**Product**
A 3U external battery pack that lengthens the runtime of our 10 kVA online UPS. Server-room operators need longer bridging time and must renew batteries without shutting down.

**Volume and cost**
- 4,000 a year.
- Factory cost: 900 euro, batteries included.

**Electrical**
- The UPS has a sealed lead-acid charger: ±192 V nominal, floating each half at 216 to 221 V. It draws up to 35 A per pole.
- At least 1,700 Wh nominal.
- Further packs chain on. Connections: plus, midpoint, minus, earth.
- The UPS polls each pack through RJ45 for module presence and temperature.

**Fit**
- EIA-310 19-inch rack, 3U, M6 fixings; 450 mm clear between posts.
- At most 40 mm ahead of the posts' front faces and 760 mm behind them, fixed fittings included, cable bends excluded.
- Our shelf rails carry 110 kg along the pack's lower side edges. Each also guides two edges 65 mm apart over all, 4.5 mm off the pack's side.
- The same pack must stand on its side beside a tower UPS.

**Service**
- Batteries change from the front, without tools, with the UPS running.
- Nothing one person lifts out exceeds 20 kg.
- A battery unit pulled out in haste must stop while its centre is still over the case. One hand then releases it with 30 N at most.

**Safety and environment**
- A 12 mm test finger reaches nothing above 60 V, also with any battery unit out.
- Any short circuit in the wiring must be cleared.
- Indoors, 0 to 40 °C, no fan noise.

**Maker**
A mid-sized power-equipment firm. In house or at regular suppliers: machining, laser cutting, moulding, presswork, die casting, punching, extrusion, welding, folding, roll forming, plating, painting, cable and board assembly.

---

**What the UPS and rack settle**

Each half needs 192 V, or sixteen 12 V blocks; the pack needs 32. At 5 Ah they hold 32 × 12 × 5 = 1,920 Wh.

The common 7 Ah block measures 151 × 65 mm in plan. Thirty-two cover 0.314 m². After the front cover, rear terminals and cable entry, some 675 mm of depth remains for batteries, and 450 × 675 mm is only 0.304 m². 3U leaves room for one layer. I take a 90 × 70 mm block, 106 mm high over its blades.

The blocks weigh 64 kg. The rails' 110 kg leaves 46 kg for the rest, so steel will do and the cost aim rules out aluminium.

**Four drawers of eight**

One drawer per 192 V string would hold 32 kg of blocks. Eight blocks weigh 16 kg; with tray, lid, end plates and leads the module comes to about 18.1 kg. Four modules stand side by side, each 93 mm wide, 113.1 mm high and 599 mm long without its handle.

Telescopic slides would be the usual drawer support. Eight at 12.7 mm take 102 mm, but four trays leave only 78 mm of the 450 mm opening. The trays therefore slide on the case floor, through mouths 95 mm wide.

The height adds up: floor 1.5, module 113.1, play 1.9, roof of the bays 1.2, wiring space 10.8, cover 1.5; together 130 mm.

**Holding up the floor**

Four modules weigh 710 N. A free 1.5 mm floor, 429 mm wide, would sag about 19 mm by 5FL³/384EI. Three 1 mm steel channels between the bays therefore join floor and roof. At the rear they hang by tabs in a cross wall; floor and roof, tied to the case sides, keep them from tilting. I estimate under 0.5 mm of sag, still to be tested.

Five plain guide plates complete the bay walls. On its side, the pack carries each module on a channel or a guide plate. Flush screws keep the outside flat, and the rack ears and rail cleats unscrew.

For tower use, the nuts of the ears and cleats on the lower side take two feet, which come in the box with six countersunk M4 × 10 screws. Each is a painted steel flat bar, 220 × 60 × 5 mm, set across the side and reaching 45 mm past the case at both ends. When the pack is about to tip, the rear foot carries some 620 N on one end and bends at about 110 MPa, which mild steel, yielding at about 235 MPa, bears.

**Stopping a drawer**

At 0.5 m/s a module carries ½ × 18 × 0.5² = 2.3 J. A moulded catch on its lid runs in a slot of the roof and meets the slot's end after 280 mm. The module's middle is then still 18 mm behind the floor's front edge, and the roof keeps it from tipping.

The catch is a strut in compression, so its two small screws do not take the stop. It butts on the edge of the lid's window. Pressing its front pad frees it. Firm foam at both ends of the row of blocks softens the stop. I estimate 1.3 to 1.5 kN on the catch, against buckling at 2.2 kN when damp.

**Current and fingers**

At 35 A, 10 mm² leads run at 3.5 A/mm². Busbars of 16 × 2 mm keep 21 mm² beside their 5.5 mm holes, or 1.7 A/mm².

Each module has a 40 A fuse in its return lead, at the rear end, so a short between its two outgoing leads must pass a fuse. Two more guard the outer poles of the output cable and stop chained packs from overloading it. They sit behind the cross wall and are reached through a rear hatch.

Keyed, shrouded plugs join the modules above their bays. A plug that is pulled still carries 96 V, deep in its shroud. A small board reads one thermistor per module; an open circuit means a missing module.

**The front**

Plugs reach 30 mm ahead of the case, and the bezel over them is 47 mm deep. Ears flush with the case would put all 47 mm ahead of the posts. I set their front faces 21 mm forward; with 2.5 mm ears, 28.5 mm remains ahead of the posts.

The bezel is one PC-ABS moulding with grille, latches and finger recesses, which saves the separate frame and clips of a perforated steel front. The recesses' floors lie 2.5 mm inside the edge of the face and give fingers a ledge about 4.4 mm deep; level with that edge, they would leave only about 1.9 mm. The grille is about two thirds open, so air moves without a fan. Behind it, two steel doors with captive thumbscrews hold the modules in.

**Making 4,000 packs**

The large panels differ and are needed 4,000 times each. Turret punching and folding avoids large dies, which serves the cost aim. Each panel keeps one thickness and one bend radius. The inner roof, cross wall and channels are galvanised sheet and need no paint.

Trays run to 16,000, so they are roll formed as one plain section without holes. End plates, handles, lids, channels, ears and cleats come from progressive dies. The catch is a straight-pull moulding in glass-filled nylon. Blocks, fuses, connectors, cable parts and fasteners are bought.

**Order of assembly**

1. Press nuts, studs and standoffs into the panels.
2. Rivet the cross wall into the chassis. Hook in the channels with their door posts, stand up the guide plates, and screw on the roof.
3. Rivet in the front frame with its receptacles, and lay the harness on the roof.
4. Fit the rear panel, make the terminals through the hatch opening, test, and close cover and hatch.
5. Weld the trays, load and wire the blocks, and screw on the lids with their catches.
6. Slide in the modules, fit the doors and plug in. Add ears and cleats, and snap on the bezel. Pack the tower feet and their screws with it.

**Check against the brief**

- **Energy:** met, 1,920 Wh nominal against 1,700 Wh. At 35 A a 5 Ah block gives far less than its nominal energy; runtime is to be tested.
- **Voltage and current:** ±192 V met, with 16 × 12 V in each half; the charger floats each block at a usual 13.5 to 13.8 V. Terminals are rated 42 A and connectors 50 A. The 40 A fuses leave little margin, so 35 A at 40 °C is to be tested.
- **Chaining and data:** provided, with an expansion socket and two RJ45 jacks; polling is to be tested.
- **Rack:** met. Ears are 132.5 mm high, within 3U's 133.35 mm, and the body over its cleats is 444 mm wide, within 450 mm. It reaches 28.5 mm ahead of the posts, of 40 mm allowed, and 687.5 mm behind, over the cable gland. The next pack's plug, locked into its socket, reaches 739.5 mm of the 760 mm.
- **Rails:** met, 91 kg against 110 kg; the cleats' guided edges are 65 mm apart over all and 4.5 mm off the side.
- **Tower use:** tipping is met with the feet. Without them, the usual sideways push of a fifth of its weight tips a pack 432 mm tall, as 0.2 × 432 = 86 mm exceeds half its 130 mm base. On the feet it is 437 mm tall and needs 0.2 × 437 = 87 mm on both sides of its centre of gravity. That lies some 8 mm off the middle of the base, so the feet reach at least 110 − 8 = 102 mm. Sag on its side is to be tested.
- **Lifted mass:** met, about 18.1 kg of 20 kg, which leaves 1.9 kg for block fuses and a stronger catch.
- **Tool-free exchange under power:** provided; to be tried on a running UPS. The plugs have no stated rating for breaking 35 A; it must be agreed with their maker, as mains may fail during an exchange.
- **Stop and release:** the stop position is met by geometry, but a sure hold is missed: the catch is too weak, as it buckles at only about 1.5 times the estimated load. Its strength and the release force, estimated at 8 to 12 N, are to be tested.
- **Touch safety:** shrouds and insulated terminals provide it; to be tested with the finger, one module out at a time.
- **Short circuits:** missed inside a module, where a short between two jumpers bypasses the fuse and only insulation guards against it. A fuse on one terminal of every block must close this gap, rated for the pack's full 2 × 221 = 442 V, as it may open first in a short outside the module; room and cost have to be worked out. Outside the modules fuses are provided; clearing is to be tested.
- **Climate and noise:** silent, as there is no fan. Float heat is estimated under 10 W; temperature is to be tested.
- **Cost:** not costed; quotes must be set against the 900 euro before release. Catalogue blocks, punched panels, unpainted inner sheet and shared module parts serve it.

Some margins are thin. The front frame keeps only 3.6 mm of height above each receptacle's tail, and its stress under the modules has to be worked out. A module pushed home hard may bow its rear end plate by 1.3 to 1.5 mm, where the fuse holder has 2.3 mm. The catch's step bears on only 20 × 0.8 mm of the lid's edge, about 94 MPa at 1.5 kN. It keeps 18 kg off someone's feet, so strut, step and seat must be strengthened to hold twice that load when damp, with the release still within 30 N. The lid's four 0.8 mm tabs pass the same load to the tray and must be sized for it too.

The model below still lacks block fuses and a stronger catch, which hold up any release. It shows the pack dressed for the rack, with the tower feet left off.

design.py (build123d, millimetres) builds the pieces and their assembly, and ends with product, the parts list, where each made piece names the folder of its shop programs. Its other words: bodies: what moves as one, the first standing still; joins: how the copies of a body hold; joints: a tree, each at 0 in the pose drawn; after: joints that move first; holds_by: the pair that keeps a setting, or hand, or load; stops: copies that meet at the end of a range; followers: pushed along until they touch; cables: drawn only; order: each copy with the way it comes from, and how far; show: about six seconds of the product at work; stands: false if it is held, hung or bolted down; mounted: what a wall, door or bench holds; set: formed after fitting; comes_out: pulls right out; limbs: a latch, tab or flap that bends as part of its piece; yearly: how many are made in a year; spec: the ratings, loads, sizes and flows of such a product; tools: tool points with their payload. Part 1 of 2:

FILE: design.py
"""3U external battery pack, +-192 V: four modules of eight lead-acid blocks in a steel case behind a snap-on bezel."""
from math import radians, tan

from build123d import *
from build123d.topology import SkipClean


# Case. y runs back from the chassis's front edge, heights from its underside.
WIDTH, HEIGHT, DEPTH = 432, 130, 683
BEZEL_D = 47
LENGTH = DEPTH - BEZEL_D
MID = HEIGHT / 2
SKIN, PANEL = 1.5, 1.2  # chassis and cover; inner panels, rear panel and doors
INNER_W, INNER_H = WIDTH - 2 * SKIN, HEIGHT - 2 * SKIN
FIT = 0.15  # room for the coats beside cover and rear panel
RIM, TOP_RIM, RIM_HOLE = 16, 22, 9  # flanges of the inner panels, and their fasteners from the web
SIDE_RIM, FRAME_RIM = 60, 20  # length of their side flanges
COVER_XS, COVER_EDGE = (-179, -130, -25, 25, 130, 179), 13
SIDE_YS, SIDE_Z = (195, 265, 460), 111
SPINE_X, SPINE_YS, SPINE_H = 13, (200, 460), 12  # cover screws in standoffs on the roof of the bays
SINK_D, SINK_HOLE = 5.5, 3.4  # one countersink for flush screws and rivets
COLLAR_H = 1  # tapped M3 collars
CLINCH, STANDOFF_D = (5.4, 7.9, 2), 4.2  # self-clinching nuts M4 (hole, body, height) and standoffs M3
CLEAR = {3: 3.4, 4: 4.5, 5: 5.5}

# Rack ears: EIA-310, 3U, slots for M6
EAR_SPAN, EAR_H, EAR_T, EAR_AHEAD, EAR_CORNER = 482.6, 132.5, 2.5, 21, 2
RACK_HOLES, RACK_ZS, RACK_SLOT = 465.1, (-44.45, -28.575, 28.575, 44.45), (10, 6.6)
EAR_SHOULDER = 24
EAR_LEG, EAR_LEG_H, EAR_YS, EAR_PITCH = 78, 110, (26, 48), 44
LIFT = (EAR_H - HEIGHT) / 2  # the ears reach below the case

# Rail cleats
CLEAT_Y, CLEAT_Z, CLEAT_L, CLEAT_H, CLEAT_T, CLEAT_RISE, CLEAT_LEG_H = 416, 40, 59, 65, 1.5, 4.5, 55
DIMPLE_D, CLEAT_PITCH = 11, 30

# Bezel: a straight collar, then a bevel to the face
WALL, DRAFT = 2.5, 1
COLLAR_W, COLLAR_D, COLLAR_R = 430.2, 16, 3
FACE_W, FACE_H, FACE_R, FACE_T, FACE_BLEND = 407, 125.5, 9, 3, 1
CELL_PITCH, ROW_PITCH, CELL_SIDE, RIB = 9.6, 5.3, 2, 1.3
COLUMNS, ROWS, GRILLE_H, GRILLE_SINK = 41, 20, 111, 0.5
GRILLE_W = COLUMNS * CELL_PITCH
GRIP_FROM, GRIP_TO, GRIP_H, GRIP_FLOOR_H, GRIP_X = 26.5, 43, 78, 62, 201  # finger recesses
LATCH_PITCH, LATCH_W, PAD = 80, 17, 0.4
LATCH_T, LATCH_L, BARB_AT, BARB, BARB_ANGLE, LATCH_PLAY, LATCH_NOTCH = 1.5, 24, 17, 1.3, 30, 0.2, 22
PILOT_L, PILOT_W, PILOT_TIP = 30, 15, 6  # a tapered blade at each end leads the latches and sets the height

# Modules. Heights from the tray's underside; blocks may be 1 off in width and height, and their row 3 in length
BLOCK_W, BLOCK_L, BLOCK_H, BLOCKS = 90, 70, 101, 8
BLADE, BLADE_X, BLADE_Y, BLADE_H = (8, 6.35, 0.8), 36, 22, 5  # 6.35 x 0.8 blades lie level
FLAG_D, FLAG_L, FLAG_AT, HEADROOM = 7.5, 12, 3.5, 9.5  # barrel of an insulated flag terminal, from the blade's tip; room over the blocks
TRAY_T, TRAY_W, TRAY_H, LINER_T = 0.8, 93, 80, 0.5
END_T, END_RIM, END_FOOT_W, END_FOOT_X = 1.2, 12, 28, 26
TRAY_TAIL = 16  # the tray runs on behind the fuse holder, so that it meets the stop wall first
FOAM_T, FOAM_GAP, FOAM = 8, 5.5, (84, 90)
STRIP, STRIP_X = (12, BLOCKS * BLOCK_L, 12), -17.5  # foam under the lid holds the blocks down
PACK_L = BLOCKS * BLOCK_L + 2 * FOAM_GAP  # between the end plates
TRAY_L = END_RIM + PACK_L + TRAY_TAIL
DECK = TRAY_T + LINER_T + BLOCK_H  # top of the blocks
MODULE_H = DECK + HEADROOM + LINER_T + TRAY_T
LID_TAB, LID_TAB_X, LID_SCREW_Z = (24, 14), 28, 105.5
HANDLE_T, HANDLE_W, HANDLE_D, HANDLE_LEG, HANDLE_LIP, HANDLE_Z = 1.5, 70, 38, 30, 12, 64
LEAD_D, SENSE_D, GROMMET_W, LEAD_PITCH = 6, 2, 24, 7.5  # leads of 10 mm2
HOLDER, HOLDER_Z, HOLDER_PITCH = (70, 14, 12.5), 47, 21  # the module's fuse, in the rear end of the tray
CATCH_X, CATCH_W, CATCH_T, CATCH_H, CATCH_LEAN, CATCH_TURN = 13, 20, 3, 4.2, 7, 3.5
CATCH_PAD, CATCH_ARM, CATCH_ROOT, CATCH_PITCH, ROOT_T = 38, 60, 28, 12, 3.2
CATCH_RIB_T, CATCH_RIB_H, CATCH_RIB_END = 2, 4, 48
PAD_RAMP_L, PAD_RAMP_H = 6, 1.5  # a lead-in takes the pad under the roof's seat and the frame
PULL = 280  # the catch holds a module while its centre is still on the floor

# Bays
BAY_PITCH, BAY_PLAY, TOP_PLAY, END_PLAY = 105, 1, 1.5, 0.8
BAY_XS = [(i - 1.5) * BAY_PITCH for i in range(4)]
BAY_W, BAY_H = TRAY_W + 2 * BAY_PLAY, MODULE_H + TOP_PLAY  # the mouths; walls and roof stand a little further off
MULLION, MULLION_XS = BAY_PITCH - BAY_W, (-BAY_PITCH, 0, BAY_PITCH)
STOP_Y, STOP_LIP, POST_BACK = END_PLAY + TRAY_L, 9, PANEL + MULLION
PACK_Y = END_PLAY + END_RIM + PACK_L / 2  # middle of a row of blocks
WALL_T, WALL_H = 1, INNER_H - SPINE_H  # dividers and guide plates
ROOF_TOP, ROOF_FROM, ROOF_END = SKIN + WALL_H + PANEL, 1.5, 28  # its flanges stop short of the bezel's latches
ROOF_L, SEAT_Y, LANE_W = STOP_Y - 0.5 - ROOF_FROM, 13.5, CATCH_W + 4  # each catch runs in a slot of the roof, up to its seat
DIVIDER_X, DIVIDER_RIM, DIVIDER_HOLE = 0.2 - MULLION / 2, 8.4, 5.6  # its web from the mullion's middle; flanges and their holes from the web
DIVIDER_L, DIVIDER_YS, DIVIDER_ZS = STOP_Y - 0.5 - POST_BACK, (24, 125, 255, 385, 530), (40, 80)
TAB_ZS, TAB_W, TAB_L, TAB_PLAY = (16, 62, 102), 10, 4, 0.1  # the dividers carry the floor, and hang in the stop wall by tabs
GUIDE_L, GUIDE_X, GUIDE_TABS, GUIDE_PITCH, GUIDE_SLOT = 578, BAY_W / 2 + 0.85, 5, 130, (TAB_W + 0.5, 1.5)
DOOR_W, DOOR_LOW, DOOR_H, DOOR_LIP, THUMB_ZS, THUMB_HOLE = 206, 3.5, 108.5, 8, (15, 100), 6.4
DOOR_NOTCH, DOOR_WINDOW = (40, 26), (HANDLE_W + 12, 16)
DOOR_POST_H, DOOR_POST_TAP, THUMB_L = 123.5, 6, 6.5
PORT_X, PORT_BODY, PORT_FLANGE, PORT_TAIL, PORT_PITCH = -18, (42, 11, 16), (60, 7, 3), (38, 7, 20), 52
PORT_Z, TAIL_Z = SKIN + BAY_H + PORT_BODY[1] / 2, ROOF_TOP + PORT_TAIL[1] / 2
PLUG_NOSE, PLUG_GRIP = (39, 8.4, 12), (42, 12, 14)
PLUS, MINUS, GROUND, SENSE = [(k - 1.5) * 10 for k in range(4)]  # the ways of a module plug: earth lies between power and sense
CLIP, CLIP_YS, GUARD_L = (32, 16, 8.4), (110, 330, 560), 410

# Rear compartment
POLE_ZS = PLUS_Z, MID_Z, MINUS_Z = 95, 62, 29
BAR_X, FUSE_PITCH, BAR_PITCH, BAR_W, BAR_T = 15, 63.5, 45, 16, 2
POST_D, POST_H, LUG_T, LUG_L, LUG_D = 16, 14, 2, 26, 9
EARTH_X, EARTH_ZS, BOND_AT = -88, (48, 76), (-200, 12)
HATCH_AT, HATCH, HATCH_LAP, HATCH_PITCH = (-13, MID_Z), (210, 92), 12, 70
GLAND_AT, GLAND_D, CORD_D = (-168, 34), 32, 20
SOCKET_AT, SOCKET_BODY, SOCKET_PITCH, SOCKET_WAYS = (157, 95), (76, 26, 28), 90, 13
KEY_AT, LOCK_PITCH = (8, 9), 64  # key and locking screws of output plug and expansion socket
BOARD_AT, BOARD, BOARD_HOLES, STANDOFF_H = (157, 42), (84, 60, 1.6), (74, 50), 16
JACK, JACK_XS, JACK_Y, LED_AT = (16, 16.5, 16.5), (-11, 11), -16, (-26, 20)
VENT_AT, VENT_D, VENT_PITCH, VENTS = (-172, 90), 4.5, 8, (9, 8)

ON, UNDER = (Align.CENTER, Align.CENTER, Align.MIN), (Align.CENTER, Align.CENTER, Align.MAX)
UP, DOWN, FRONT, BACK, LEFT, RIGHT = (0, 0, 1), (0, 0, -1), (0, -1, 0), (0, 1, 0), (-1, 0, 0), (1, 0, 0)
SIDES = (-1, 1)


def spot(x, y, z, out=UP):
    """A place on the case, with its z axis along out and its x axis level."""
    return Plane((x, y, z + LIFT), (out[2] - out[1], out[0], 0), out).location


def on_sides(y, z):
    return [spot(s * WIDTH / 2, y, z, (s, 0, 0)) for s in SIDES]


def on_rear(x, z):
    return spot(x, LENGTH, z, BACK)


def on_wall(x, z):
    return spot(x, STOP_Y, z, BACK)


def on_roof(x, y):
    return spot(x, y, ROOF_TOP)


def own(place, spots, depth=0):
    """Places on the case, as a piece at place sees them, depth further in."""
    return [place.inverse() * s * Pos(Z=-depth) for s in spots]


def inward(spots, depth=0):
    return [s * Pos(Z=-depth) * Rot(X=180) for s in spots]


# Where the pieces lie. Each sheet piece has its outer face on z = 0 and its flanges up.
CHASSIS = spot(0, LENGTH / 2, 0)
COVER = spot(0, LENGTH / 2, HEIGHT, DOWN)
FRAME = spot(0, 0, MID, BACK)
ROOF = spot(0, ROOF_FROM + ROOF_L / 2, ROOF_TOP, DOWN)
DIVIDERS = [spot(x + DIVIDER_X, POST_BACK + DIVIDER_L / 2, SKIN + WALL_H / 2, RIGHT) for x in MULLION_XS]
GUIDES = [spot(x, front + 0.5 + GUIDE_L / 2, SKIN + WALL_H / 2, RIGHT)  # the walls of the bays that are not dividers
          for x, front in [*[(x - GUIDE_X, POST_BACK) for x in BAY_XS[1:]], *[(s * (BAY_XS[-1] + GUIDE_X), PANEL) for s in SIDES]]]
STOP_WALL = on_wall(0, (SKIN + ROOF_TOP) / 2)
REAR = spot(0, LENGTH, MID, FRONT)
BEZEL = spot(0, 0, MID, FRONT)
EARS = [p * Rot(Z=a) for p, a in zip(on_sides(-EAR_AHEAD, MID), (180, 0))]
CLEATS = inward(on_sides(CLEAT_Y, CLEAT_Z), -CLEAT_RISE - CLEAT_T)
DOORS = [spot(s * BAY_PITCH, 0, DOOR_LOW + DOOR_H / 2, FRONT) for s in SIDES]
DOOR_POSTS = [spot(x, PANEL + MULLION / 2, SKIN) for x in MULLION_XS]
PORTS = [spot(x + PORT_X, 0, PORT_Z, FRONT) for x in BAY_XS]
MODULES = [spot(x, PACK_Y, SKIN) for x in BAY_XS]
GLAND, SOCKET, BOND, SERVICE = on_rear(*GLAND_AT), on_rear(*SOCKET_AT), on_rear(*BOND_AT), on_rear(*HATCH_AT)
MONITOR = on_rear(*BOARD_AT) * Pos(Z=-STANDOFF_H - BOARD[2])
OUTPUT_PLUG = spot(30, LENGTH + 75, SOCKET_BODY[1] / 2 - LIFT, RIGHT)
CLIPS = [on_roof(x + PORT_X + MINUS, y) for x in BAY_XS for y in CLIP_YS]
GUARD = spot(0, STOP_Y + STOP_LIP, ROOF_TOP - PANEL / 2, BACK)
ROOF_TABS = [on_roof(x + PORT_X + GROUND, 65) * Rot(Z=-90) for x in BAY_XS] + [on_roof(EARTH_X - 10, STOP_Y - 60) * Rot(Z=90)]
PANEL_TABS = [spot(-INNER_W / 2, LENGTH - 13, 14, RIGHT) * Rot(Z=90), spot(-135, LENGTH - PANEL, 12, FRONT) * Rot(Z=90), spot(-150, STOP_Y + 7, HEIGHT - SKIN, DOWN)]

# Within a module
TRAY = Pos(Y=(TRAY_TAIL - END_RIM) / 2)
ENDS = [Rot(Z=a) * Pos(Y=-PACK_L / 2) * Rot(X=90) for a in (0, 180)]
CELLS = [Pos(0, (i - (BLOCKS - 1) / 2) * BLOCK_L, TRAY_T + LINER_T) * Rot(Z=i % 2 * 180) for i in range(BLOCKS)]
FLAGS = [c * Plane((s * (BLADE_X - BLADE[0] / 2), -BLADE_Y, BLOCK_H + BLADE_H - BLADE[2] / 2), BACK, (-s, 0, 0)).location for c in CELLS for s in (1, -1)]  # plus, minus
HANDLE = Pos(0, -(PACK_L + HANDLE_D) / 2 - END_T, HANDLE_Z) * Rot(0, 180, 90)
GROMMETS = [Pos(0, s * (PACK_L + END_T) / 2, DECK) for s in SIDES]
SENSOR = Pos(0, BLOCK_L - TRAY_L / 2, DECK)
TRAY_TAB, FUSE_HOLDER = ENDS[0] * Pos(-30, 90, END_T), ENDS[1] * Pos(0, HOLDER_Z, END_T)
LID, CATCH = Pos(Z=MODULE_H) * Rot(Y=180), Pos(CATCH_X, SEAT_Y + PULL - PACK_Y, MODULE_H)
LID_SCREWS = [p * Pos(s * LID_TAB_X, LID_SCREW_Z, END_T + TRAY_T) for p in ENDS for s in SIDES]
HOLDER_SCREWS = [FUSE_HOLDER * Pos(0, s * HOLDER_PITCH / 2) for s in SIDES]
CATCH_SCREWS = [CATCH * Pos(Y=CATCH_ARM + (CATCH_ROOT + s * CATCH_PITCH) / 2) for s in SIDES]

# Fasteners, on the outer face of what they hold
FRAME_SCREWS = [spot(x, COVER_EDGE, HEIGHT) for x in COVER_XS]
SPINE_SCREWS = [spot(SPINE_X, y, HEIGHT) for y in SPINE_YS]
REAR_TOP_SCREWS = [spot(x, LENGTH - COVER_EDGE, HEIGHT) for x in COVER_XS]
COVER_SCREWS = FRAME_SCREWS + SPINE_SCREWS + REAR_TOP_SCREWS
SIDE_SCREWS = [s for y in (ROOF_END + RIM_HOLE, *SIDE_YS) for s in on_sides(y, SIDE_Z)]  # the first pair, behind the ears
REAR_FLOOR_SCREWS, REAR_SIDE_SCREWS = [spot(x, LENGTH - RIM_HOLE, 0, DOWN) for x in BAY_XS], on_sides(LENGTH - RIM_HOLE, MID)
FLOOR_SCREWS = [spot(x + DIVIDER_X + DIVIDER_HOLE, y, 0, DOWN) for x in MULLION_XS for y in DIVIDER_YS]
ROOF_SCREWS = inward(FLOOR_SCREWS, ROOF_TOP)
POST_FOOT_SCREWS = inward(DOOR_POSTS, SKIN)
POST_TOP_SCREWS = [spot(x, 0, TAIL_Z, FRONT) for x in MULLION_XS]
POST_BACK_SCREWS = [spot(x + DIVIDER_X + DIVIDER_HOLE, POST_BACK + WALL_T, z, BACK) for x in MULLION_XS for z in DIVIDER_ZS]
BAY_SCREWS, REAR_SCREWS = POST_FOOT_SCREWS + FLOOR_SCREWS + SIDE_SCREWS, REAR_FLOOR_SCREWS + REAR_SIDE_SCREWS
FRAME_RIM_Z = (PILOT_W + FRAME_RIM) / 2 + LATCH_PLAY  # the frame's side flanges lie above and below the bezel's blades
FRAME_RIVETS = [s for k in SIDES for s in on_sides(RIM_HOLE, MID + k * FRAME_RIM_Z)]
WALL_RIVETS = [spot(x, STOP_Y + RIM_HOLE, 0, DOWN) for x in BAY_XS] + [s for z in (40, 80) for s in on_sides(STOP_Y + RIM_HOLE, z)]
EAR_SCREWS = [s for y in EAR_YS for k in SIDES for s in on_sides(y, MID + k * EAR_PITCH / 2)]
CLEAT_SCREWS = [s for k in SIDES for s in on_sides(CLEAT_Y, CLEAT_Z + k * CLEAT_PITCH / 2)]
THUMBS = [spot(s * BAY_PITCH, 0, z, FRONT) for s in SIDES for z in THUMB_ZS]
PORT_SCREWS = [p * Pos(s * PORT_PITCH / 2, 0) for p in PORTS for s in SIDES]
SOCKET_SCREWS = [SOCKET * Pos(s * SOCKET_PITCH / 2, 0) for s in SIDES]
HATCH_SCREWS = [SERVICE * p for p in GridLocations(HATCH[0] + HATCH_LAP, HATCH_PITCH, 2, 2)]
SIDE_NUTS = inward(EAR_SCREWS + CLEAT_SCREWS, SKIN)  # on the lower side of a tower they take its feet
REAR_NUTS = inward(SOCKET_SCREWS + [BOND], PANEL)
STANDOFFS = [on_rear(*BOARD_AT) * p for p in GridLocations(*BOARD_HOLES, 2, 2)]
SPINES = [p * Pos(Z=-SKIN - SPINE_H) for p in SPINE_SCREWS]

# Terminal posts (x, z, layers under the nut): strings and socket come to the bars, and the cord's outer poles leave through fuses
CORD_X, FEED_X = BAR_X - FUSE_PITCH, BAR_X + BAR_PITCH
POSTS = [(x, z, 2) for x in (CORD_X, BAR_X) for z in (PLUS_Z, MINUS_Z)] + [(BAR_X, MID_Z, 3)] + [(FEED_X, z, 3) for z in POLE_ZS]
EARTHS = [on_wall(EARTH_X, z) * Pos(Z=PANEL) for z in EARTH_ZS]


def on_post(x, z, layer=0):
    return on_wall(x, z) * Pos(Z=PANEL + POST_H + layer * LUG_T)


# Lugs of the poles point along their row, two on a post back to back. The lists run plus, midpoint, minus, earth.
CORD_LUGS = [on_post(CORD_X, PLUS_Z), on_post(BAR_X, MID_Z, 1), on_post(CORD_X, MINUS_Z), EARTHS[0] * Pos(Z=1) * Rot(Z=-60)]
SOCKET_LUGS = [on_post(x, z, 2) * Rot(Z=180) for x, z in zip((FEED_X, BAR_X, FEED_X), POLE_ZS)] + [EARTHS[0] * Pos(Z=1 + LUG_T)]
STRING_LUGS = [on_post(FEED_X, z, 2) * Rot(Y=180) for z in POLE_ZS] + [on_post(FEED_X, MID_Z, 2) * Rot(Z=180)]
BOND_LUGS = [EARTHS[1] * Pos(Z=1 + k * LUG_T) * Rot(Z=a) for k, a in enumerate((60, 0))]
POLE_LUGS, EARTH_LUGS = CORD_LUGS[:3] + SOCKET_LUGS[:3] + STRING_LUGS, CORD_LUGS[3:] + SOCKET_LUGS[3:] + BOND_LUGS


# Sheet features
def flange(t, reach, leg, length, middle=0, turn=0):
    """A bend of inner radius t and its leg, with the outer face at x = reach, turned about z."""
    with BuildPart() as part:
        with BuildSketch(Plane.XZ.offset(-middle)):
            with Locations((reach - 2 * t, 2 * t)):
                Circle(2 * t)
                Circle(t, mode=Mode.SUBTRACT)
                Rectangle(2 * t, 2 * t, align=(Align.MIN, Align.MAX), mode=Mode.INTERSECT)
            with Locations((reach, 2 * t)):
                Rectangle(t, leg - 2 * t, align=(Align.MAX, Align.MIN))
        extrude(amount=length / 2, both=True)
    return Rot(Z=turn) * part.part


def pan(height, top_rim, width=INNER_W, side_rim=SIDE_RIM, middles=(0,)):
    """An upright panel between the chassis's sides, flanged at the top and both ends."""
    with BuildPart() as part:
        Box(width - 4 * PANEL, height - 4 * PANEL, PANEL, align=ON)
        add(flange(PANEL, height / 2, top_rim, INNER_W - 10, turn=90))
        add([flange(PANEL, width / 2, RIM, side_rim, middle, a) for a in (0, 180) for middle in middles])
    return part.part


def holes(spots, d, t):
    with Locations(*spots):
        Cylinder(d / 2, 2 * t, mode=Mode.SUBTRACT)


def windows(spots, length, width, t):
    with Locations(*spots):
        Box(length, width, 2 * t, mode=Mode.SUBTRACT)


def countersinks(spots):
    with Locations(*spots):
        CounterSinkHole(SINK_HOLE / 2, SINK_D / 2, SKIN, 90)


def collars(spots, t):
    with Locations(*spots):
        Cylinder((3 + t) / 2, t + COLLAR_H, align=UNDER)
        Cylinder(3 / 2, t + COLLAR_H, align=UNDER, mode=Mode.SUBTRACT)


def guide_slots(place, t):
    """Slots for the guide plates' tabs, in the floor or the roof."""
    tabs = own(place, [g * p for g in GUIDES for p in GridLocations(GUIDE_PITCH, 0, GUIDE_TABS, 1)])
    windows([(p.position.X, p.position.Y) for p in tabs], *GUIDE_SLOT[::-1], t)


def make_chassis():
    with BuildPart() as part:
        Box(WIDTH - 4 * SKIN, LENGTH, SKIN, align=ON)
        add([flange(SKIN, WIDTH / 2, HEIGHT, LENGTH, turn=a) for a in (0, 180)])
        guide_slots(CHASSIS, SKIN)
        countersinks(own(CHASSIS, BAY_SCREWS + REAR_SCREWS + FRAME_RIVETS + WALL_RIVETS))
        holes(own(CHASSIS, SIDE_NUTS), CLINCH[0], SKIN)
        seats = [s for k in SIDES for s in on_sides(BARB_AT + 4, MID + k * LATCH_PITCH / 2)]
        windows(own(CHASSIS, seats), 8, LATCH_W + 1, SKIN)  # for the bezel's barbs
    return part.part

def make_cover():
    width = INNER_W - 2 * FIT
    with BuildPart() as part:
        Box(width - 4 * SKIN, LENGTH, SKIN, align=ON)
        add([flange(SKIN, width / 2, HEIGHT - ROOF_TOP, LENGTH, turn=a) for a in (0, 180)])  # they stand on the roof
        countersinks(own(COVER, COVER_SCREWS))
    return part.part

def make_front_frame():
    with BuildPart() as part:
        add(pan(INNER_H, TOP_RIM, side_rim=FRAME_RIM, middles=(-FRAME_RIM_Z, FRAME_RIM_Z)))
        windows([(x, (BAY_H - INNER_H) / 2) for x in BAY_XS], BAY_W, BAY_H, PANEL)
        windows(own(FRAME, [p * Pos(Y=TAIL_Z - PORT_Z - 2) for p in PORTS]), PORT_TAIL[0] + 0.6, PORT_TAIL[1] + 4.4, PANEL)
        windows(GridLocations(INNER_W, LATCH_PITCH, 2, 2), 9, LATCH_NOTCH, PANEL)
        windows(GridLocations(INNER_W, 0, 2, 1), 9, PILOT_W + 2 * LATCH_PLAY, PANEL)
        holes(own(FRAME, FRAME_RIVETS, SKIN), SINK_HOLE, PANEL)
        holes(own(FRAME, POST_TOP_SCREWS), CLEAR[3], PANEL)
        holes(own(FRAME, THUMBS), CLEAR[4], PANEL)
        collars(own(FRAME, FRAME_SCREWS, SKIN) + own(FRAME, PORT_SCREWS), PANEL)
    return part.part


def make_door_post():  # a square bar behind each mullion ties floor, divider and frame, and takes the thumbscrews
    with BuildPart() as part:
        Box(MULLION, MULLION, DOOR_POST_H, align=ON)
        holes(own(DOOR_POSTS[0], THUMBS[:2], PANEL), 4, MULLION)
        holes(own(DOOR_POSTS[0], POST_TOP_SCREWS[:1] + POST_BACK_SCREWS[:2], PANEL), 3, MULLION)
        add(turned((0, 0), (1.5, 0), (1.5, DOOR_POST_TAP), (1.25, DOOR_POST_TAP), (1.25, DOOR_POST_TAP + 1.5), (0, DOOR_POST_TAP + 2.25)), mode=Mode.SUBTRACT)
    return part.part


def make_divider():  # a channel between floor and roof
    count = len(DIVIDER_YS)
    with BuildPart() as part:
        with Locations((WALL_T, 0)):
            Box(DIVIDER_L - 2 * WALL_T, WALL_H - 4 * WALL_T, WALL_T, align=ON)
        with Locations(*[((DIVIDER_L + TAB_L) / 2, z - SKIN - WALL_H / 2) for z in TAB_ZS]):
            Box(TAB_L, TAB_W, WALL_T, align=ON)
        add([flange(WALL_T, WALL_H / 2, DIVIDER_RIM, DIVIDER_L - 2 * WALL_T, -s * WALL_T, s * 90) for s in SIDES])
        add(flange(WALL_T, DIVIDER_L / 2, DIVIDER_RIM, WALL_H - 10, turn=180))
        holes(own(DIVIDERS[0], POST_BACK_SCREWS[:2]), CLEAR[3], WALL_T)
        collars(own(DIVIDERS[0], FLOOR_SCREWS[:count], SKIN) + own(DIVIDERS[0], ROOF_SCREWS[:count], PANEL), WALL_T)
    return part.part


def make_guide_plate():  # its tabs stand in floor and roof
    with BuildPart() as part:
        with BuildSketch():
            Rectangle(GUIDE_L, WALL_H)
            with GridLocations(GUIDE_PITCH, 0, GUIDE_TABS, 1):
                Rectangle(TAB_W, WALL_H + 2 * PANEL)
        extrude(amount=WALL_T)
    return part.part


def make_roof():  # it holds the modules down, ties the dividers to the sides and carries the harness
    lane = PULL + CATCH_ARM
    with BuildPart() as part:
        Box(INNER_W - 4 * PANEL, ROOF_L, PANEL, align=ON)
        add([flange(PANEL, INNER_W / 2, RIM, ROOF_L - 2 * (ROOF_END - ROOF_FROM), turn=a) for a in (0, 180)])
        windows(own(ROOF, [on_roof(x + CATCH_X, SEAT_Y + lane / 2) for x in BAY_XS]), LANE_W, lane, PANEL)
        windows(own(ROOF, [on_roof(x, PANEL + MULLION / 2) for x in MULLION_XS]), MULLION + 0.6, MULLION + 0.6, PANEL)
        guide_slots(ROOF, PANEL)
        holes(own(ROOF, ROOF_SCREWS), CLEAR[3], PANEL)
        holes(own(ROOF, SPINES, -PANEL), STANDOFF_D, PANEL)
        collars(own(ROOF, SIDE_SCREWS, SKIN), PANEL)
    return part.part


def make_stop_wall():  # the harness passes over its rounded top
    height = ROOF_TOP - SKIN
    with BuildPart() as part:
        add(pan(height, STOP_LIP))
        add(flange(PANEL, height / 2, RIM, INNER_W - 10, turn=-90))
        holes(own(STOP_WALL, WALL_RIVETS, SKIN), SINK_HOLE, PANEL)
        holes(own(STOP_WALL, [on_wall(x, z) for x, z, _ in POSTS] + EARTHS), 5, PANEL)
        windows(own(STOP_WALL, [on_wall(x + DIVIDER_X + WALL_T / 2, z) for x in MULLION_XS for z in TAB_ZS]), GUIDE_SLOT[1], TAB_W + 2 * TAB_PLAY, PANEL)
    return part.part


def make_rear_panel():
    jacks = [on_rear(*BOARD_AT) * Pos(x, JACK_Y) for x in JACK_XS]
    vents = [on_rear(*VENT_AT) * p for p in GridLocations(VENT_PITCH, VENT_PITCH, *VENTS)]
    with BuildPart() as part:
        add(pan(INNER_H, TOP_RIM, INNER_W - 2 * FIT))
        add(flange(PANEL, INNER_H / 2, RIM, INNER_W - 10, turn=-90))
        windows(own(REAR, [SERVICE]), *HATCH, PANEL)
        windows(own(REAR, [SOCKET]), SOCKET_BODY[0] + 0.5, SOCKET_BODY[1] + 0.5, PANEL)
        windows(own(REAR, jacks), JACK[0] + 1, JACK[1] + 0.5, PANEL)
        holes(own(REAR, [GLAND]), GLAND_D + 0.4, PANEL)
        holes(own(REAR, STANDOFFS), STANDOFF_D, PANEL)
        holes(own(REAR, vents + [on_rear(*BOARD_AT) * Pos(*LED_AT)]), VENT_D, PANEL)
        collars(own(REAR, REAR_TOP_SCREWS + REAR_FLOOR_SCREWS, SKIN) + own(REAR, REAR_SIDE_SCREWS, SKIN + FIT) + own(REAR, HATCH_SCREWS), PANEL)
        holes(own(REAR, REAR_NUTS), CLINCH[0], PANEL)
    return part.part


def make_hatch():  # fuses and terminals are reached through it from the rear aisle
    with BuildPart() as part:
        with BuildSketch():
            RectangleRounded(*[size + 2 * HATCH_LAP for size in HATCH], 4)
        extrude(amount=PANEL)
        holes(own(SERVICE, HATCH_SCREWS), CLEAR[3], PANEL)
    return part.part


def make_door():  # notches for the leads, windows for the handles
    bays = (-BAY_PITCH / 2, BAY_PITCH / 2)
    with BuildPart() as part:
        with BuildSketch():
            with Locations((0, PANEL)):
                Rectangle(DOOR_W, DOOR_H - 2 * PANEL)
            with Locations(*[(x, (DOOR_H - DOOR_NOTCH[1]) / 2) for x in bays]):
                Rectangle(*DOOR_NOTCH, mode=Mode.SUBTRACT)
            fillet(vertices().filter_by_position(Axis.Y, 0, DOOR_H), 3)
            with Locations(*[(x, SKIN + HANDLE_Z - HANDLE_LIP / 2 - DOOR_LOW - DOOR_H / 2) for x in bays]):
                SlotOverall(*DOOR_WINDOW, mode=Mode.SUBTRACT)
        extrude(amount=PANEL)
        add(flange(PANEL, DOOR_H / 2, DOOR_LIP, DOOR_W, turn=-90))
        holes(own(DOORS[0], THUMBS[:2]), THUMB_HOLE, PANEL)
    return part.part


def make_rack_ear():
    reach = (EAR_SPAN - WIDTH) / 2
    with BuildPart() as part:
        with BuildSketch():
            with Locations((2 * EAR_T, 0)):
                Rectangle(EAR_SHOULDER - 2 * EAR_T, EAR_H, align=(Align.MIN, Align.CENTER))
                Rectangle(EAR_LEG - 2 * EAR_T, EAR_LEG_H, align=(Align.MIN, Align.CENTER))
            fillet(vertices().filter_by_position(Axis.X, EAR_SHOULDER, EAR_LEG), EAR_CORNER)
        extrude(amount=EAR_T)
        add(flange(EAR_T, 0, reach, EAR_H, turn=180))
        fillet(edges().filter_by(Axis.X).group_by(Axis.Z)[-1], EAR_CORNER)
        with BuildSketch(Plane.YZ):
            with Locations(*[(z, (RACK_HOLES - WIDTH) / 2) for z in RACK_ZS]):
                SlotOverall(*RACK_SLOT, rotation=90)
        extrude(amount=EAR_T, mode=Mode.SUBTRACT)
        holes(own(EARS[1], EAR_SCREWS[1::2]), CLEAR[4], EAR_T)
    return part.part


def make_rail_cleat():
    """A plate that stands off the case on two legs and two dimples; its upper and lower lips run in the rail."""
    dimples = GridLocations(0, CLEAT_PITCH, 1, 2).locations
    with BuildPart() as part:
        with BuildSketch():
            RectangleRounded(CLEAT_L - 4 * CLEAT_T, CLEAT_H, 2)
        extrude(amount=CLEAT_T)
        add([flange(CLEAT_T, CLEAT_L / 2, CLEAT_T + CLEAT_RISE, CLEAT_LEG_H, turn=a) for a in (0, 180)])
        for z, mode in ((CLEAT_T, Mode.ADD), (0, Mode.SUBTRACT)):
            with Locations(*dimples), Locations((0, 0, z)):
                Cone(DIMPLE_D / 2 + CLEAT_RISE, DIMPLE_D / 2, CLEAT_RISE, align=ON, mode=mode)
        holes([p * Pos(Z=CLEAT_RISE) for p in dimples], CLEAR[4], CLEAT_T)
    return part.part


# Bezel: its rim lies on z = 0, its face toward +z
def bezel_body(wall=0):
    """The outside, or the room that a wall leaves."""
    lean = 2 * COLLAR_D * tan(radians(DRAFT))
    rows = [(0, COLLAR_W, HEIGHT, COLLAR_R), (COLLAR_D, COLLAR_W - lean, HEIGHT - lean, COLLAR_R), (BEZEL_D - FACE_T * wall / WALL, FACE_W + wall / 2, FACE_H, FACE_R)]
    with BuildPart() as part:
        for z, w, h, r in rows:
            with BuildSketch(Plane.XY.offset(z)):
                RectangleRounded(w - 2 * wall, h - 2 * wall, r - wall * 0.8)
        loft(ruled=True)
        fillet(edges().group_by(Axis.Z)[-1], FACE_BLEND)
        if not wall:
            with BuildSketch(), GridLocations(COLLAR_W - 2, LATCH_PITCH, 2, 2):  # pads narrow the gap to the ears
                Rectangle(2 + 2 * PAD, LATCH_W)
            extrude(amount=COLLAR_D, taper=DRAFT)
    return part.part


def grips(wall=0):
    """The two finger recesses, or the walls behind them."""
    with BuildPart() as part:
        for x, high, inset, lean in ((GRIP_X - wall, GRIP_FLOOR_H, 0.4, DRAFT), (WIDTH / 2, GRIP_H, 0, 0)):
            with BuildSketch(Pos(x, 0, GRIP_FROM - wall + inset) * Rot(Y=-lean) * Plane.YZ.location):
                Rectangle(high + 2 * wall, GRIP_TO - GRIP_FROM + 2 * (wall - inset), align=(Align.CENTER, Align.MIN))
        loft()
        mirror(about=Plane.YZ)
    return part.part


def bezel_room():
    return bezel_body(WALL) - grips(WALL)


def grille_window():
    with BuildPart(Plane.XY.offset(BEZEL_D)) as part:
        Box(GRILLE_W, GRILLE_H, FACE_T, align=UNDER)
    return part.part


def honeycomb():
    """The grille, column by column; its cells narrow toward the face."""
    roof, depth = ROW_PITCH - CELL_SIDE, FACE_T - GRILLE_SINK
    corners = [(0, CELL_SIDE / 2 + roof), (-CELL_PITCH / 2, CELL_SIDE / 2), (-CELL_PITCH / 2, -CELL_SIDE / 2)]
    with BuildPart() as cell:
        with BuildSketch():
            Polygon(*corners, *[(-x, -y) for x, y in corners], align=None)
            offset(amount=-RIB / 2, kind=Kind.INTERSECTION)
        extrude(amount=depth, taper=DRAFT)
    with BuildPart() as column:
        Box(CELL_PITCH, GRILLE_H, depth, align=ON)
        for row in range(-1, ROWS + 1):
            with Locations((0, ((ROWS - 1) / 2 - row) * ROW_PITCH)), GridLocations(CELL_PITCH, 0, 1 + row % 2, 1):
                add(cell.part, mode=Mode.SUBTRACT)
    return [p * Pos(Z=BEZEL_D - FACE_T) * column.part for p in GridLocations(CELL_PITCH, 0, COLUMNS, 1)]


def latches():  # barbs with a lead-in and a return that lets go under a pull, and the pilot blade between them
    x = INNER_W / 2 - LATCH_PLAY
    run = 1 / tan(radians(BARB_ANGLE))
    crest = BARB_AT + (BARB - LATCH_PLAY) * run
    with BuildPart() as part:
        with BuildSketch(Plane.XZ.offset(LATCH_PITCH / 2)):
            Polygon((COLLAR_W / 2 - WALL, 0), (x - LATCH_T + 0.3, -LATCH_L), (x - 0.3, -LATCH_L), (x + BARB, -crest - 1), (x + BARB, -crest), (x, BARB * run - crest), (x, 0), align=None)
        extrude(amount=LATCH_W / 2, both=True)
        with BuildSketch(Plane.YZ):  # tapered, to find its slot
            with Locations((-LATCH_PITCH / 2, -LATCH_L / 2)):
                Trapezoid(LATCH_W, LATCH_L, 87, rotation=180)
        extrude(amount=WIDTH, mode=Mode.INTERSECT)
        mirror(about=Plane.XZ)
        for z, width, thick in ((0, PILOT_W, x + WALL - COLLAR_W / 2), (-PILOT_L / 2, PILOT_W - 0.4, LATCH_T), (-PILOT_L, PILOT_TIP, 1)):
            with BuildSketch(Plane.XY.offset(z)), Locations((x, 0)):
                Rectangle(thick, width, align=(Align.MAX, Align.CENTER))
        loft(ruled=True)
        mirror(about=Plane.YZ)
    return part.part


def make_bezel():
    with BuildPart() as part:
        add(bezel_body())
        add([bezel_room(), grips(), grille_window()], mode=Mode.SUBTRACT)
        add(latches())
    with SkipClean():
        return part.part.solid().fuse(*honeycomb(), glue=True)


# Module
def make_tray():
    with BuildPart() as part:
        Box(TRAY_W - 4 * TRAY_T, TRAY_L, TRAY_T, align=ON)
        add([flange(TRAY_T, TRAY_W / 2, TRAY_H, TRAY_L, turn=a) for a in (0, 180)])
    return part.part


def make_end_plate():  # its flanges are welded to the tray's walls, and its two feet to the floor
    width, low, top = TRAY_W - 2 * TRAY_T, TRAY_T + 2 * END_T, DECK + HEADROOM - 0.4
    with BuildPart() as part:
        with BuildSketch():
            with Locations((0, low)):
                Rectangle(width - 4 * END_T, top - low, align=(Align.CENTER, Align.MIN))
            with Locations((0, DECK)):  # notch for the grommet
                Rectangle(GROMMET_W, HEADROOM, align=(Align.CENTER, Align.MIN), mode=Mode.SUBTRACT)
        extrude(amount=END_T)
        add([flange(END_T, width / 2, END_RIM, top - 10, s * top / 2, 90 - 90 * s) for s in SIDES])
        add([flange(END_T, -TRAY_T, END_RIM, END_FOOT_W, s * END_FOOT_X, -90) for s in SIDES])
        collars(own(ENDS[1], LID_SCREWS[2:], TRAY_T) + own(ENDS[1], HOLDER_SCREWS), END_T)
    return part.part


def make_pull_handle():
    with BuildPart() as part:
        Box(HANDLE_D - 4 * HANDLE_T, HANDLE_W, HANDLE_T, align=ON)
        add([flange(HANDLE_T, HANDLE_D / 2, leg, HANDLE_W, turn=a) for leg, a in ((HANDLE_LEG, 0), (HANDLE_LIP, 180))])
        fillet(edges().filter_by(Axis.X).filter_by_position(Axis.Z, HANDLE_LIP, HANDLE_LEG), 3)
    return part.part


def make_module_lid():  # a steel channel whose skirts come down to the tray's walls
    length = PACK_L + 2 * (END_T + TRAY_T)
    with BuildPart() as part:
        Box(TRAY_W - 4 * TRAY_T, length - 4 * TRAY_T, TRAY_T, align=ON)
        add([flange(TRAY_T, TRAY_W / 2, MODULE_H - TRAY_H - 0.5, length - 4 * TRAY_T, turn=a) for a in (0, 180)])
        add([flange(TRAY_T, length / 2, LID_TAB[1], LID_TAB[0], s * LID_TAB_X, a) for s in SIDES for a in (90, -90)])
        windows(own(LID, [CATCH * Pos(Y=(CATCH_ARM - CATCH_PAD - 1) / 2)]), CATCH_W + 1, CATCH_PAD + 1 + CATCH_ARM, TRAY_T)
        holes(own(LID, LID_SCREWS), CLEAR[3], TRAY_T)
        collars(own(LID, CATCH_SCREWS), TRAY_T)
    return part.part


# Catch, from the finger's pad to the root. A straight strut runs from the seat in the roof to a step that butts on the lid's window
PAD_TOP, ROOT_END = 0.5, CATCH_ARM + CATCH_ROOT

CATCH_TOP = [(-CATCH_PAD, PAD_TOP - PAD_RAMP_H), (PAD_RAMP_L - CATCH_PAD, PAD_TOP), (0, PAD_TOP), ((CATCH_H - PAD_TOP) * tan(radians(CATCH_LEAN)), CATCH_H),
             (CATCH_ARM, 0), (CATCH_ARM, -TRAY_T), (ROOT_END, -TRAY_T)]

CATCH_UNDER = [(-CATCH_PAD, PAD_TOP - CATCH_T), (2.5, PAD_TOP - CATCH_T), (3.5, CATCH_H - CATCH_T - 0.2), (CATCH_ARM, -CATCH_T),
               (CATCH_ARM + 3, -TRAY_T - ROOT_T), (ROOT_END, -TRAY_T - ROOT_T)]


def make_catch():
    with BuildPart() as part:
        with BuildSketch(Plane.YZ):
            Polygon(*CATCH_UNDER, *CATCH_TOP[::-1], align=None)
        extrude(amount=CATCH_W / 2, both=True)
        with BuildSketch(*[Plane.YZ.offset(s * CATCH_W / 4) for s in SIDES]):  # two ribs keep the strut from buckling
            Polygon((2, -CATCH_RIB_H / 2), (CATCH_RIB_END, -CATCH_RIB_H / 2), (2, CATCH_RIB_H / 2), align=None)
        extrude(amount=CATCH_RIB_T / 2, both=True)
        with BuildSketch(Plane.XY.offset(-TRAY_T - ROOT_T)), Locations((0, (ROOT_END - CATCH_PAD) / 2)):
            RectangleRounded(CATCH_W, CATCH_PAD + ROOT_END, 3)
        extrude(amount=2 * HEADROOM, taper=DRAFT, mode=Mode.INTERSECT)
        holes(own(CATCH, CATCH_SCREWS), 4, HEADROOM)  # they fit over the lid's collars
    return part.part


def make_liner():
    with BuildPart() as part:
        with BuildSketch():
            RectangleRounded(TRAY_W - 5, PACK_L - 4, 2)
        extrude(amount=LINER_T)
    return part.part


def make_lid_liner():
    with BuildPart() as part:
        add(make_liner())
        with BuildSketch(), Locations((CATCH_X, CATCH.position.Y + (ROOT_END - CATCH_PAD) / 2)):
            SlotOverall(CATCH_PAD + ROOT_END + 14, CATCH_W + 3, rotation=90)
        extrude(amount=LINER_T, mode=Mode.SUBTRACT)
    return part.part


def make_foam_pad():  # firm closed-cell foam, the buffer of the row of blocks
    with BuildPart() as part:
        with BuildSketch():
            RectangleRounded(*FOAM, 3)
        extrude(amount=FOAM_T)
    return part.part


def make_busbar():
    with BuildPart() as part:
        with BuildSketch():
            RectangleRounded(BAR_PITCH + BAR_W, BAR_W, 2)
            with GridLocations(BAR_PITCH, 0, 2, 1):
                Circle(CLEAR[5] / 2, mode=Mode.SUBTRACT)
        extrude(amount=BAR_T)
    return part.part


def make_monitor_board():
    with BuildPart() as part:
        with BuildSketch():
            Rectangle(*BOARD[:2])
            with GridLocations(*BOARD_HOLES, 2, 2):
                Circle(1.6, mode=Mode.SUBTRACT)
            with Locations(*[(x, JACK_Y - 1.77) for x in JACK_XS]), GridLocations(11.43, 0, 2, 1):  # the jacks' pegs
                Circle(3.45 / 2, mode=Mode.SUBTRACT)
        extrude(amount=BOARD[2])
    return part.part


# Bought parts
def turned(*profile):
    """A round part from its half section (radius, z)."""
    with BuildPart() as part:
        with BuildSketch(Plane.XZ):
            Polygon(*profile, align=None)
        revolve(axis=Axis.Z)
    return part.part


def recess(size, top):
    return Pos(Z=top) * (Box(size, size / 4, size / 3, align=UNDER) + Box(size / 4, size, size / 3, align=UNDER))


def make_flush_screw(length):
    return turned((0, 0), (0, -length), (1.5, -length), (1.5, 1.5 - SINK_D / 2), (SINK_D / 2, 0)) - recess(2.8, 0)


def make_rivet():
    grip = SKIN + PANEL
    return turned((0.9, 0), (0.9, -grip - 2.5), (1.6, -grip - 2.5), (2.3, -grip - 1), (2.3, -grip), (1.6, -grip), (1.6, 1.6 - SINK_D / 2), (SINK_D / 2, 0))


def make_pan_screw(d, length):
    head, high = {3: (5.6, 2.4), 4: (8, 3.1)}[d]
    return turned((0, -length), (d / 2, -length), (d / 2, 0), (head / 2, 0), (head / 2, 0.45 * high), (0.3 * head, high), (0, high)) - recess(d, high)


def make_ring(bore, outside, height):
    return Cylinder(outside / 2, height, align=ON) - Cylinder(bore / 2, height, align=ON)


def make_earthing_screw():
    """M3 x 6 over a captive toothed washer."""
    return Pos(Z=0.5) * make_pan_screw(3, 6) + make_ring(3, 5.6, 0.5)


def make_nut(d, flats, height):
    return extrude(RegularPolygon(flats / 2, 6, major_radius=False) - Circle(d / 2), height)


def make_sprung_nut():
    return make_ring(5.3, 11, 1.2) + Pos(Z=1.2) * make_nut(5, 8, 4.7)


def make_clinch_nut():
    hole, body, height = CLINCH
    return make_ring(4, body, height) + Pos(Z=-0.9) * make_ring(4, hole, 0.9)


def make_earth_tab():
    """A welded foot, a step, and a 6.35 x 0.8 blade toward +x."""
    length, width, t = BLADE
    return Box(10, 10, t, align=ON) + Pos(5, 0) * Box(t, width, 3 + t, align=ON) + Pos(5 + length / 2, 0, 3) * Box(*BLADE, align=ON)


def make_clip():
    return Box(*CLIP, align=ON) - Pos(Z=1) * Box(CLIP[0] - 4, CLIP[1], CLIP[2] - 2, align=ON)


def make_edge_guard():
    return Pos(Z=1) * Box(GUARD_L, PANEL + 2, 6, align=UNDER) - Box(GUARD_L, PANEL, 5, align=UNDER)


def make_stud(length):
    return Cylinder(2.5, length, align=ON)


def make_thumb_retainer():
    return turned((2.1, 0.1), (THUMB_HOLE / 2 + 0.04, 0.1), (THUMB_HOLE / 2 + 0.04, PANEL), (4.5, PANEL), (4.5, 8), (2.1, 8))


def make_thumbscrew():
    """Its toothed washer bites into the retainer, which is clinched in bare metal."""
    return turned((0, -THUMB_L), (2, -THUMB_L), (2, 8), (4, 8), (4, 9), (6, 9), (6, 15), (5, 16), (0, 16))


def make_block():
    with BuildPart() as part:
        Box(BLOCK_W, BLOCK_L, BLOCK_H, align=ON)
        fillet(edges().filter_by(Axis.Z), 3)
        with Locations(*[(s * BLADE_X, -BLADE_Y, BLOCK_H + BLADE_H) for s in SIDES]):
            Box(*BLADE, align=UNDER)
        with Locations(*[(s * (BLADE_X + BLADE[0] / 2), -BLADE_Y, BLOCK_H) for s in SIDES]):
            Box(BLADE[2], BLADE[1], BLADE_H, align=ON)
    return part.part


def make_flag():
    """It is pushed onto its blade along -z, and its rolled edges grip it; the lead lies along x."""
    with BuildPart() as part:
        Box(9.5, 4.8, BLADE[0] - 0.5, align=UNDER)
        with Locations((0, 0, FLAG_AT)):
            Cylinder(FLAG_D / 2, FLAG_L, rotation=(0, 90, 0))
        Box(BLADE[1], BLADE[2] - 0.05, BLADE[0], align=UNDER, mode=Mode.SUBTRACT)
    return part.part


def make_fuse_holder():
    with BuildPart() as part:
        Box(*HOLDER, align=ON)
        Box(10, HOLDER_PITCH + 10, 3, align=ON)
        holes(GridLocations(0, HOLDER_PITCH, 1, 2), CLEAR[3], 3)
    return part.part


def make_grommet():
    with BuildPart() as part:
        Box(GROMMET_W + 4, END_T + 3, HEADROOM, align=ON)
        windows([(s * (GROMMET_W / 2 + 1), 0) for s in SIDES], 2, END_T, HEADROOM)
        for k, d in enumerate((LEAD_D, SENSE_D, LEAD_D)):
            holes([Pos((k - 1) * LEAD_PITCH, 0, HEADROOM / 2) * Rot(X=90)], d, HEADROOM)
    return part.part


def make_thermistor():
    return Box(5, 12, 3, align=ON)


def plug_nose(play):
    """Three shrouded poles and a way for the two sense pins, keyed by two chamfers."""
    w, h, d = PLUG_NOSE
    with BuildPart() as part:
        with BuildSketch(Plane.XY.offset(PORT_BODY[2])):
            Rectangle(w + play, h + play)
            chamfer(vertices().group_by(Axis.X)[-1], 2)
        extrude(amount=-d - play)
    return part.part


def make_receptacle():
    """It is screwed to the front of the frame; its tail lies on the roof and shields the leads from the cover's screws."""
    with BuildPart() as part:
        Box(*PORT_BODY, align=ON)
        Box(*PORT_FLANGE, align=ON)
        with Locations((0, TAIL_Z - PORT_Z)):
            Box(*PORT_TAIL, align=UNDER)
        add(plug_nose(0.2), mode=Mode.SUBTRACT)
        holes(GridLocations(PORT_PITCH, 0, 2, 1), CLEAR[3], PORT_FLANGE[2])
    return part.part


def make_module_plug():
    """The leads leave downward."""
    with BuildPart() as part:
        add(plug_nose(0))
        with Locations((0, (PLUG_NOSE[1] - PLUG_GRIP[1]) / 2, PORT_BODY[2])):
            Box(*PLUG_GRIP, align=ON)
        with Locations((0, 0, PORT_BODY[2] + 1)):
            Box(PLUG_GRIP[0] + 4, 6, 4, align=ON)
            with GridLocations(PLUG_GRIP[0] + 3, 0, 2, 1):
                Box(2, 6, 20)
    return part.part


def make_post():
    return turned((2.5, 0), (POST_D / 2, 0), (POST_D / 2, POST_H), (2.5, POST_H), (2.5, POST_H + 13), (0, POST_H + 13), (0, 8.5), (2.5, 8.5))


def make_fuse():
    with BuildPart() as part:
        with BuildSketch():
            RectangleRounded(FUSE_PITCH + 13, 13, 2)
            with GridLocations(FUSE_PITCH, 0, 2, 1):
                Circle(CLEAR[5] / 2, mode=Mode.SUBTRACT)
        extrude(amount=LUG_T)
        with Locations((0, 0, LUG_T / 2)):
            Cylinder(9, 45, rotation=(0, 90, 0))
    return part.part


def make_lug():
    """A ring, and a barrel in its insulating sleeve."""
    with BuildPart() as part:
        with BuildSketch():
            Circle(6)
            Rectangle(LUG_L / 2, 7, align=(Align.MIN, Align.CENTER))
            Circle(2.65, mode=Mode.SUBTRACT)
        extrude(amount=LUG_T)
        with BuildSketch(Plane.YZ.offset(LUG_L)), Locations((0, LUG_D / 2)):
            RectangleRounded(LUG_D, LUG_D, 3)
        extrude(amount=-LUG_L / 2 - 1)
    return part.part


def make_gland():
    dome = turned((CORD_D / 2, -10), (GLAND_D / 2, -10), (GLAND_D / 2, 5), (18, 5), (18, 26), (13, 33), (CORD_D / 2, 33))
    return dome + make_nut(GLAND_D, 40, 5)


def make_socket():
    """The next pack's plug enters along -z, as it is drawn."""
    with BuildPart() as part:
        Box(SOCKET_PITCH + 12, SOCKET_BODY[1] + 6, 3, align=ON)
        holes(GridLocations(SOCKET_PITCH, 0, 2, 1), CLEAR[4], 3)
        with Locations((0, 0, 4)):
            Box(*SOCKET_BODY)
        with Locations((0, 0, 4 + SOCKET_BODY[2] / 2)):
            with GridLocations(SOCKET_WAYS, 0, 4, 1):
                Hole(5, 19)
            with GridLocations(LOCK_PITCH, 0, 2, 1):
                Hole(2, 10)
            windows([KEY_AT], 4, 3, 19)
    return part.part


def make_output_plug():
    with BuildPart() as part:
        Box(*SOCKET_BODY[:2], 55, align=UNDER)
        fillet(edges().filter_by(Axis.Z), 4)
        with GridLocations(LOCK_PITCH, 0, 2, 1):  # captive locking screws
            Cylinder(5, 12, align=ON)
            Cylinder(2, 55 + 8, align=UNDER)
        with Locations((0, 0, -55)):
            with GridLocations(SOCKET_WAYS, 0, 4, 1):
                Cylinder(4.8, 18, align=UNDER)
                Cylinder(3, 18, align=UNDER, mode=Mode.SUBTRACT)
            with Locations(KEY_AT):
                Box(3.6, 2.6, 18, align=UNDER)
    return part.part


def make_jack():
    """RJ45: opening 11.9 x 6.8, latch slots 6.3 and 4.06, catch 2.4 behind the face."""
    with BuildPart() as part:
        Box(*JACK, align=ON)
        for w, low, high, start, end in ((11.9, -1.5, 5.3, 0, 11.2), (6.3, -3.1, -1.5, 0, 11.2), (4.06, -4.6, -1.5, 0, 11.2), (6.3, -4.6, -1.5, 2.4, 11.2)):
            with Locations((0, (low + high) / 2, JACK[2] - start)):
                Box(w, high - low, end - start, align=UNDER, mode=Mode.SUBTRACT)
    return part.part


if __name__ == "__main__":
    ear, cleat, door, busbar, door_post, divider, guide = make_rack_ear(), make_rail_cleat(), make_door(), make_busbar(), make_door_post(), make_divider(), make_guide_plate()
    tray, end_plate, handle, lid, catch = make_tray(), make_end_plate(), make_pull_handle(), make_module_lid(), make_catch()
    liner, lid_liner, foam, strip, flag, holder = make_liner(), make_lid_liner(), make_foam_pad(), Box(*STRIP, align=UNDER), make_flag(), make_fuse_holder()
    holder_screw = make_pan_screw(3, 5)  # its tip stays in the collar, clear of the last block
    block, thermistor, grommet, plug, receptacle, jack = make_block(), make_thermistor(), make_grommet(), make_module_plug(), make_receptacle(), make_jack()
    flush, short_flush, rivet, earthing = make_flush_screw(5), make_flush_screw(4), make_rivet(), make_earthing_screw()
    m3, short_m3, m4, clinch, tab, clip = make_pan_screw(3, 6), make_pan_screw(3, 4), make_pan_screw(4, 8), make_clinch_nut(), make_earth_tab(), make_clip()
    retainer, thumbscrew, standoff, spine = make_thumb_retainer(), make_thumbscrew(), make_ring(3, STANDOFF_D, STANDOFF_H), make_ring(3, STANDOFF_D, SPINE_H)
    stud, earth_stud, washer, post, nut, fuse, lug = make_stud(8), make_stud(16), make_ring(5.3, 10, 1), make_post(), make_sprung_nut(), make_fuse(), make_lug()
    assembly = Compound(children=[
        CHASSIS * make_chassis(),  # Chassis-1
        COVER * make_cover(),  # Cover-1
        FRAME * make_front_frame(),  # Front frame-1
        *[p * door_post for p in DOOR_POSTS],  # Door post
        *[p * divider for p in DIVIDERS],  # Divider
        *[p * Pos(Z=-WALL_T / 2) * guide for p in GUIDES],  # Guide plate
        ROOF * make_roof(),  # Roof-1
        STOP_WALL * make_stop_wall(),  # Stop wall-1
        REAR * make_rear_panel(),  # Rear panel-1
        SERVICE * make_hatch(),  # Hatch-1
        BEZEL * make_bezel(),  # Bezel-1
        *[p * ear for p in EARS],  # Rack ear
        *[p * cleat for p in CLEATS],  # Rail cleat
        *[p * door for p in DOORS],  # Door
        *[p * retainer for p in THUMBS],  # Thumbscrew retainer
        *[p * thumbscrew for p in THUMBS],  # Thumbscrew
        *[m * TRAY * tray for m in MODULES],  # Tray
        *[m * p * end_plate for m in MODULES for p in ENDS],  # End plate
        *[m * HANDLE * handle for m in MODULES],  # Pull handle
        *[p * tab for p in [m * TRAY_TAB for m in MODULES] + PANEL_TABS + ROOF_TABS],  # Earth tab
        *[m * Pos(Z=TRAY_T) * liner for m in MODULES],  # Liner
        *[m * p * Pos(0, DECK / 2, -FOAM_T) * foam for m in MODULES for p in ENDS],  # Foam pad
        *[m * p * block for m in MODULES for p in CELLS],  # Battery block
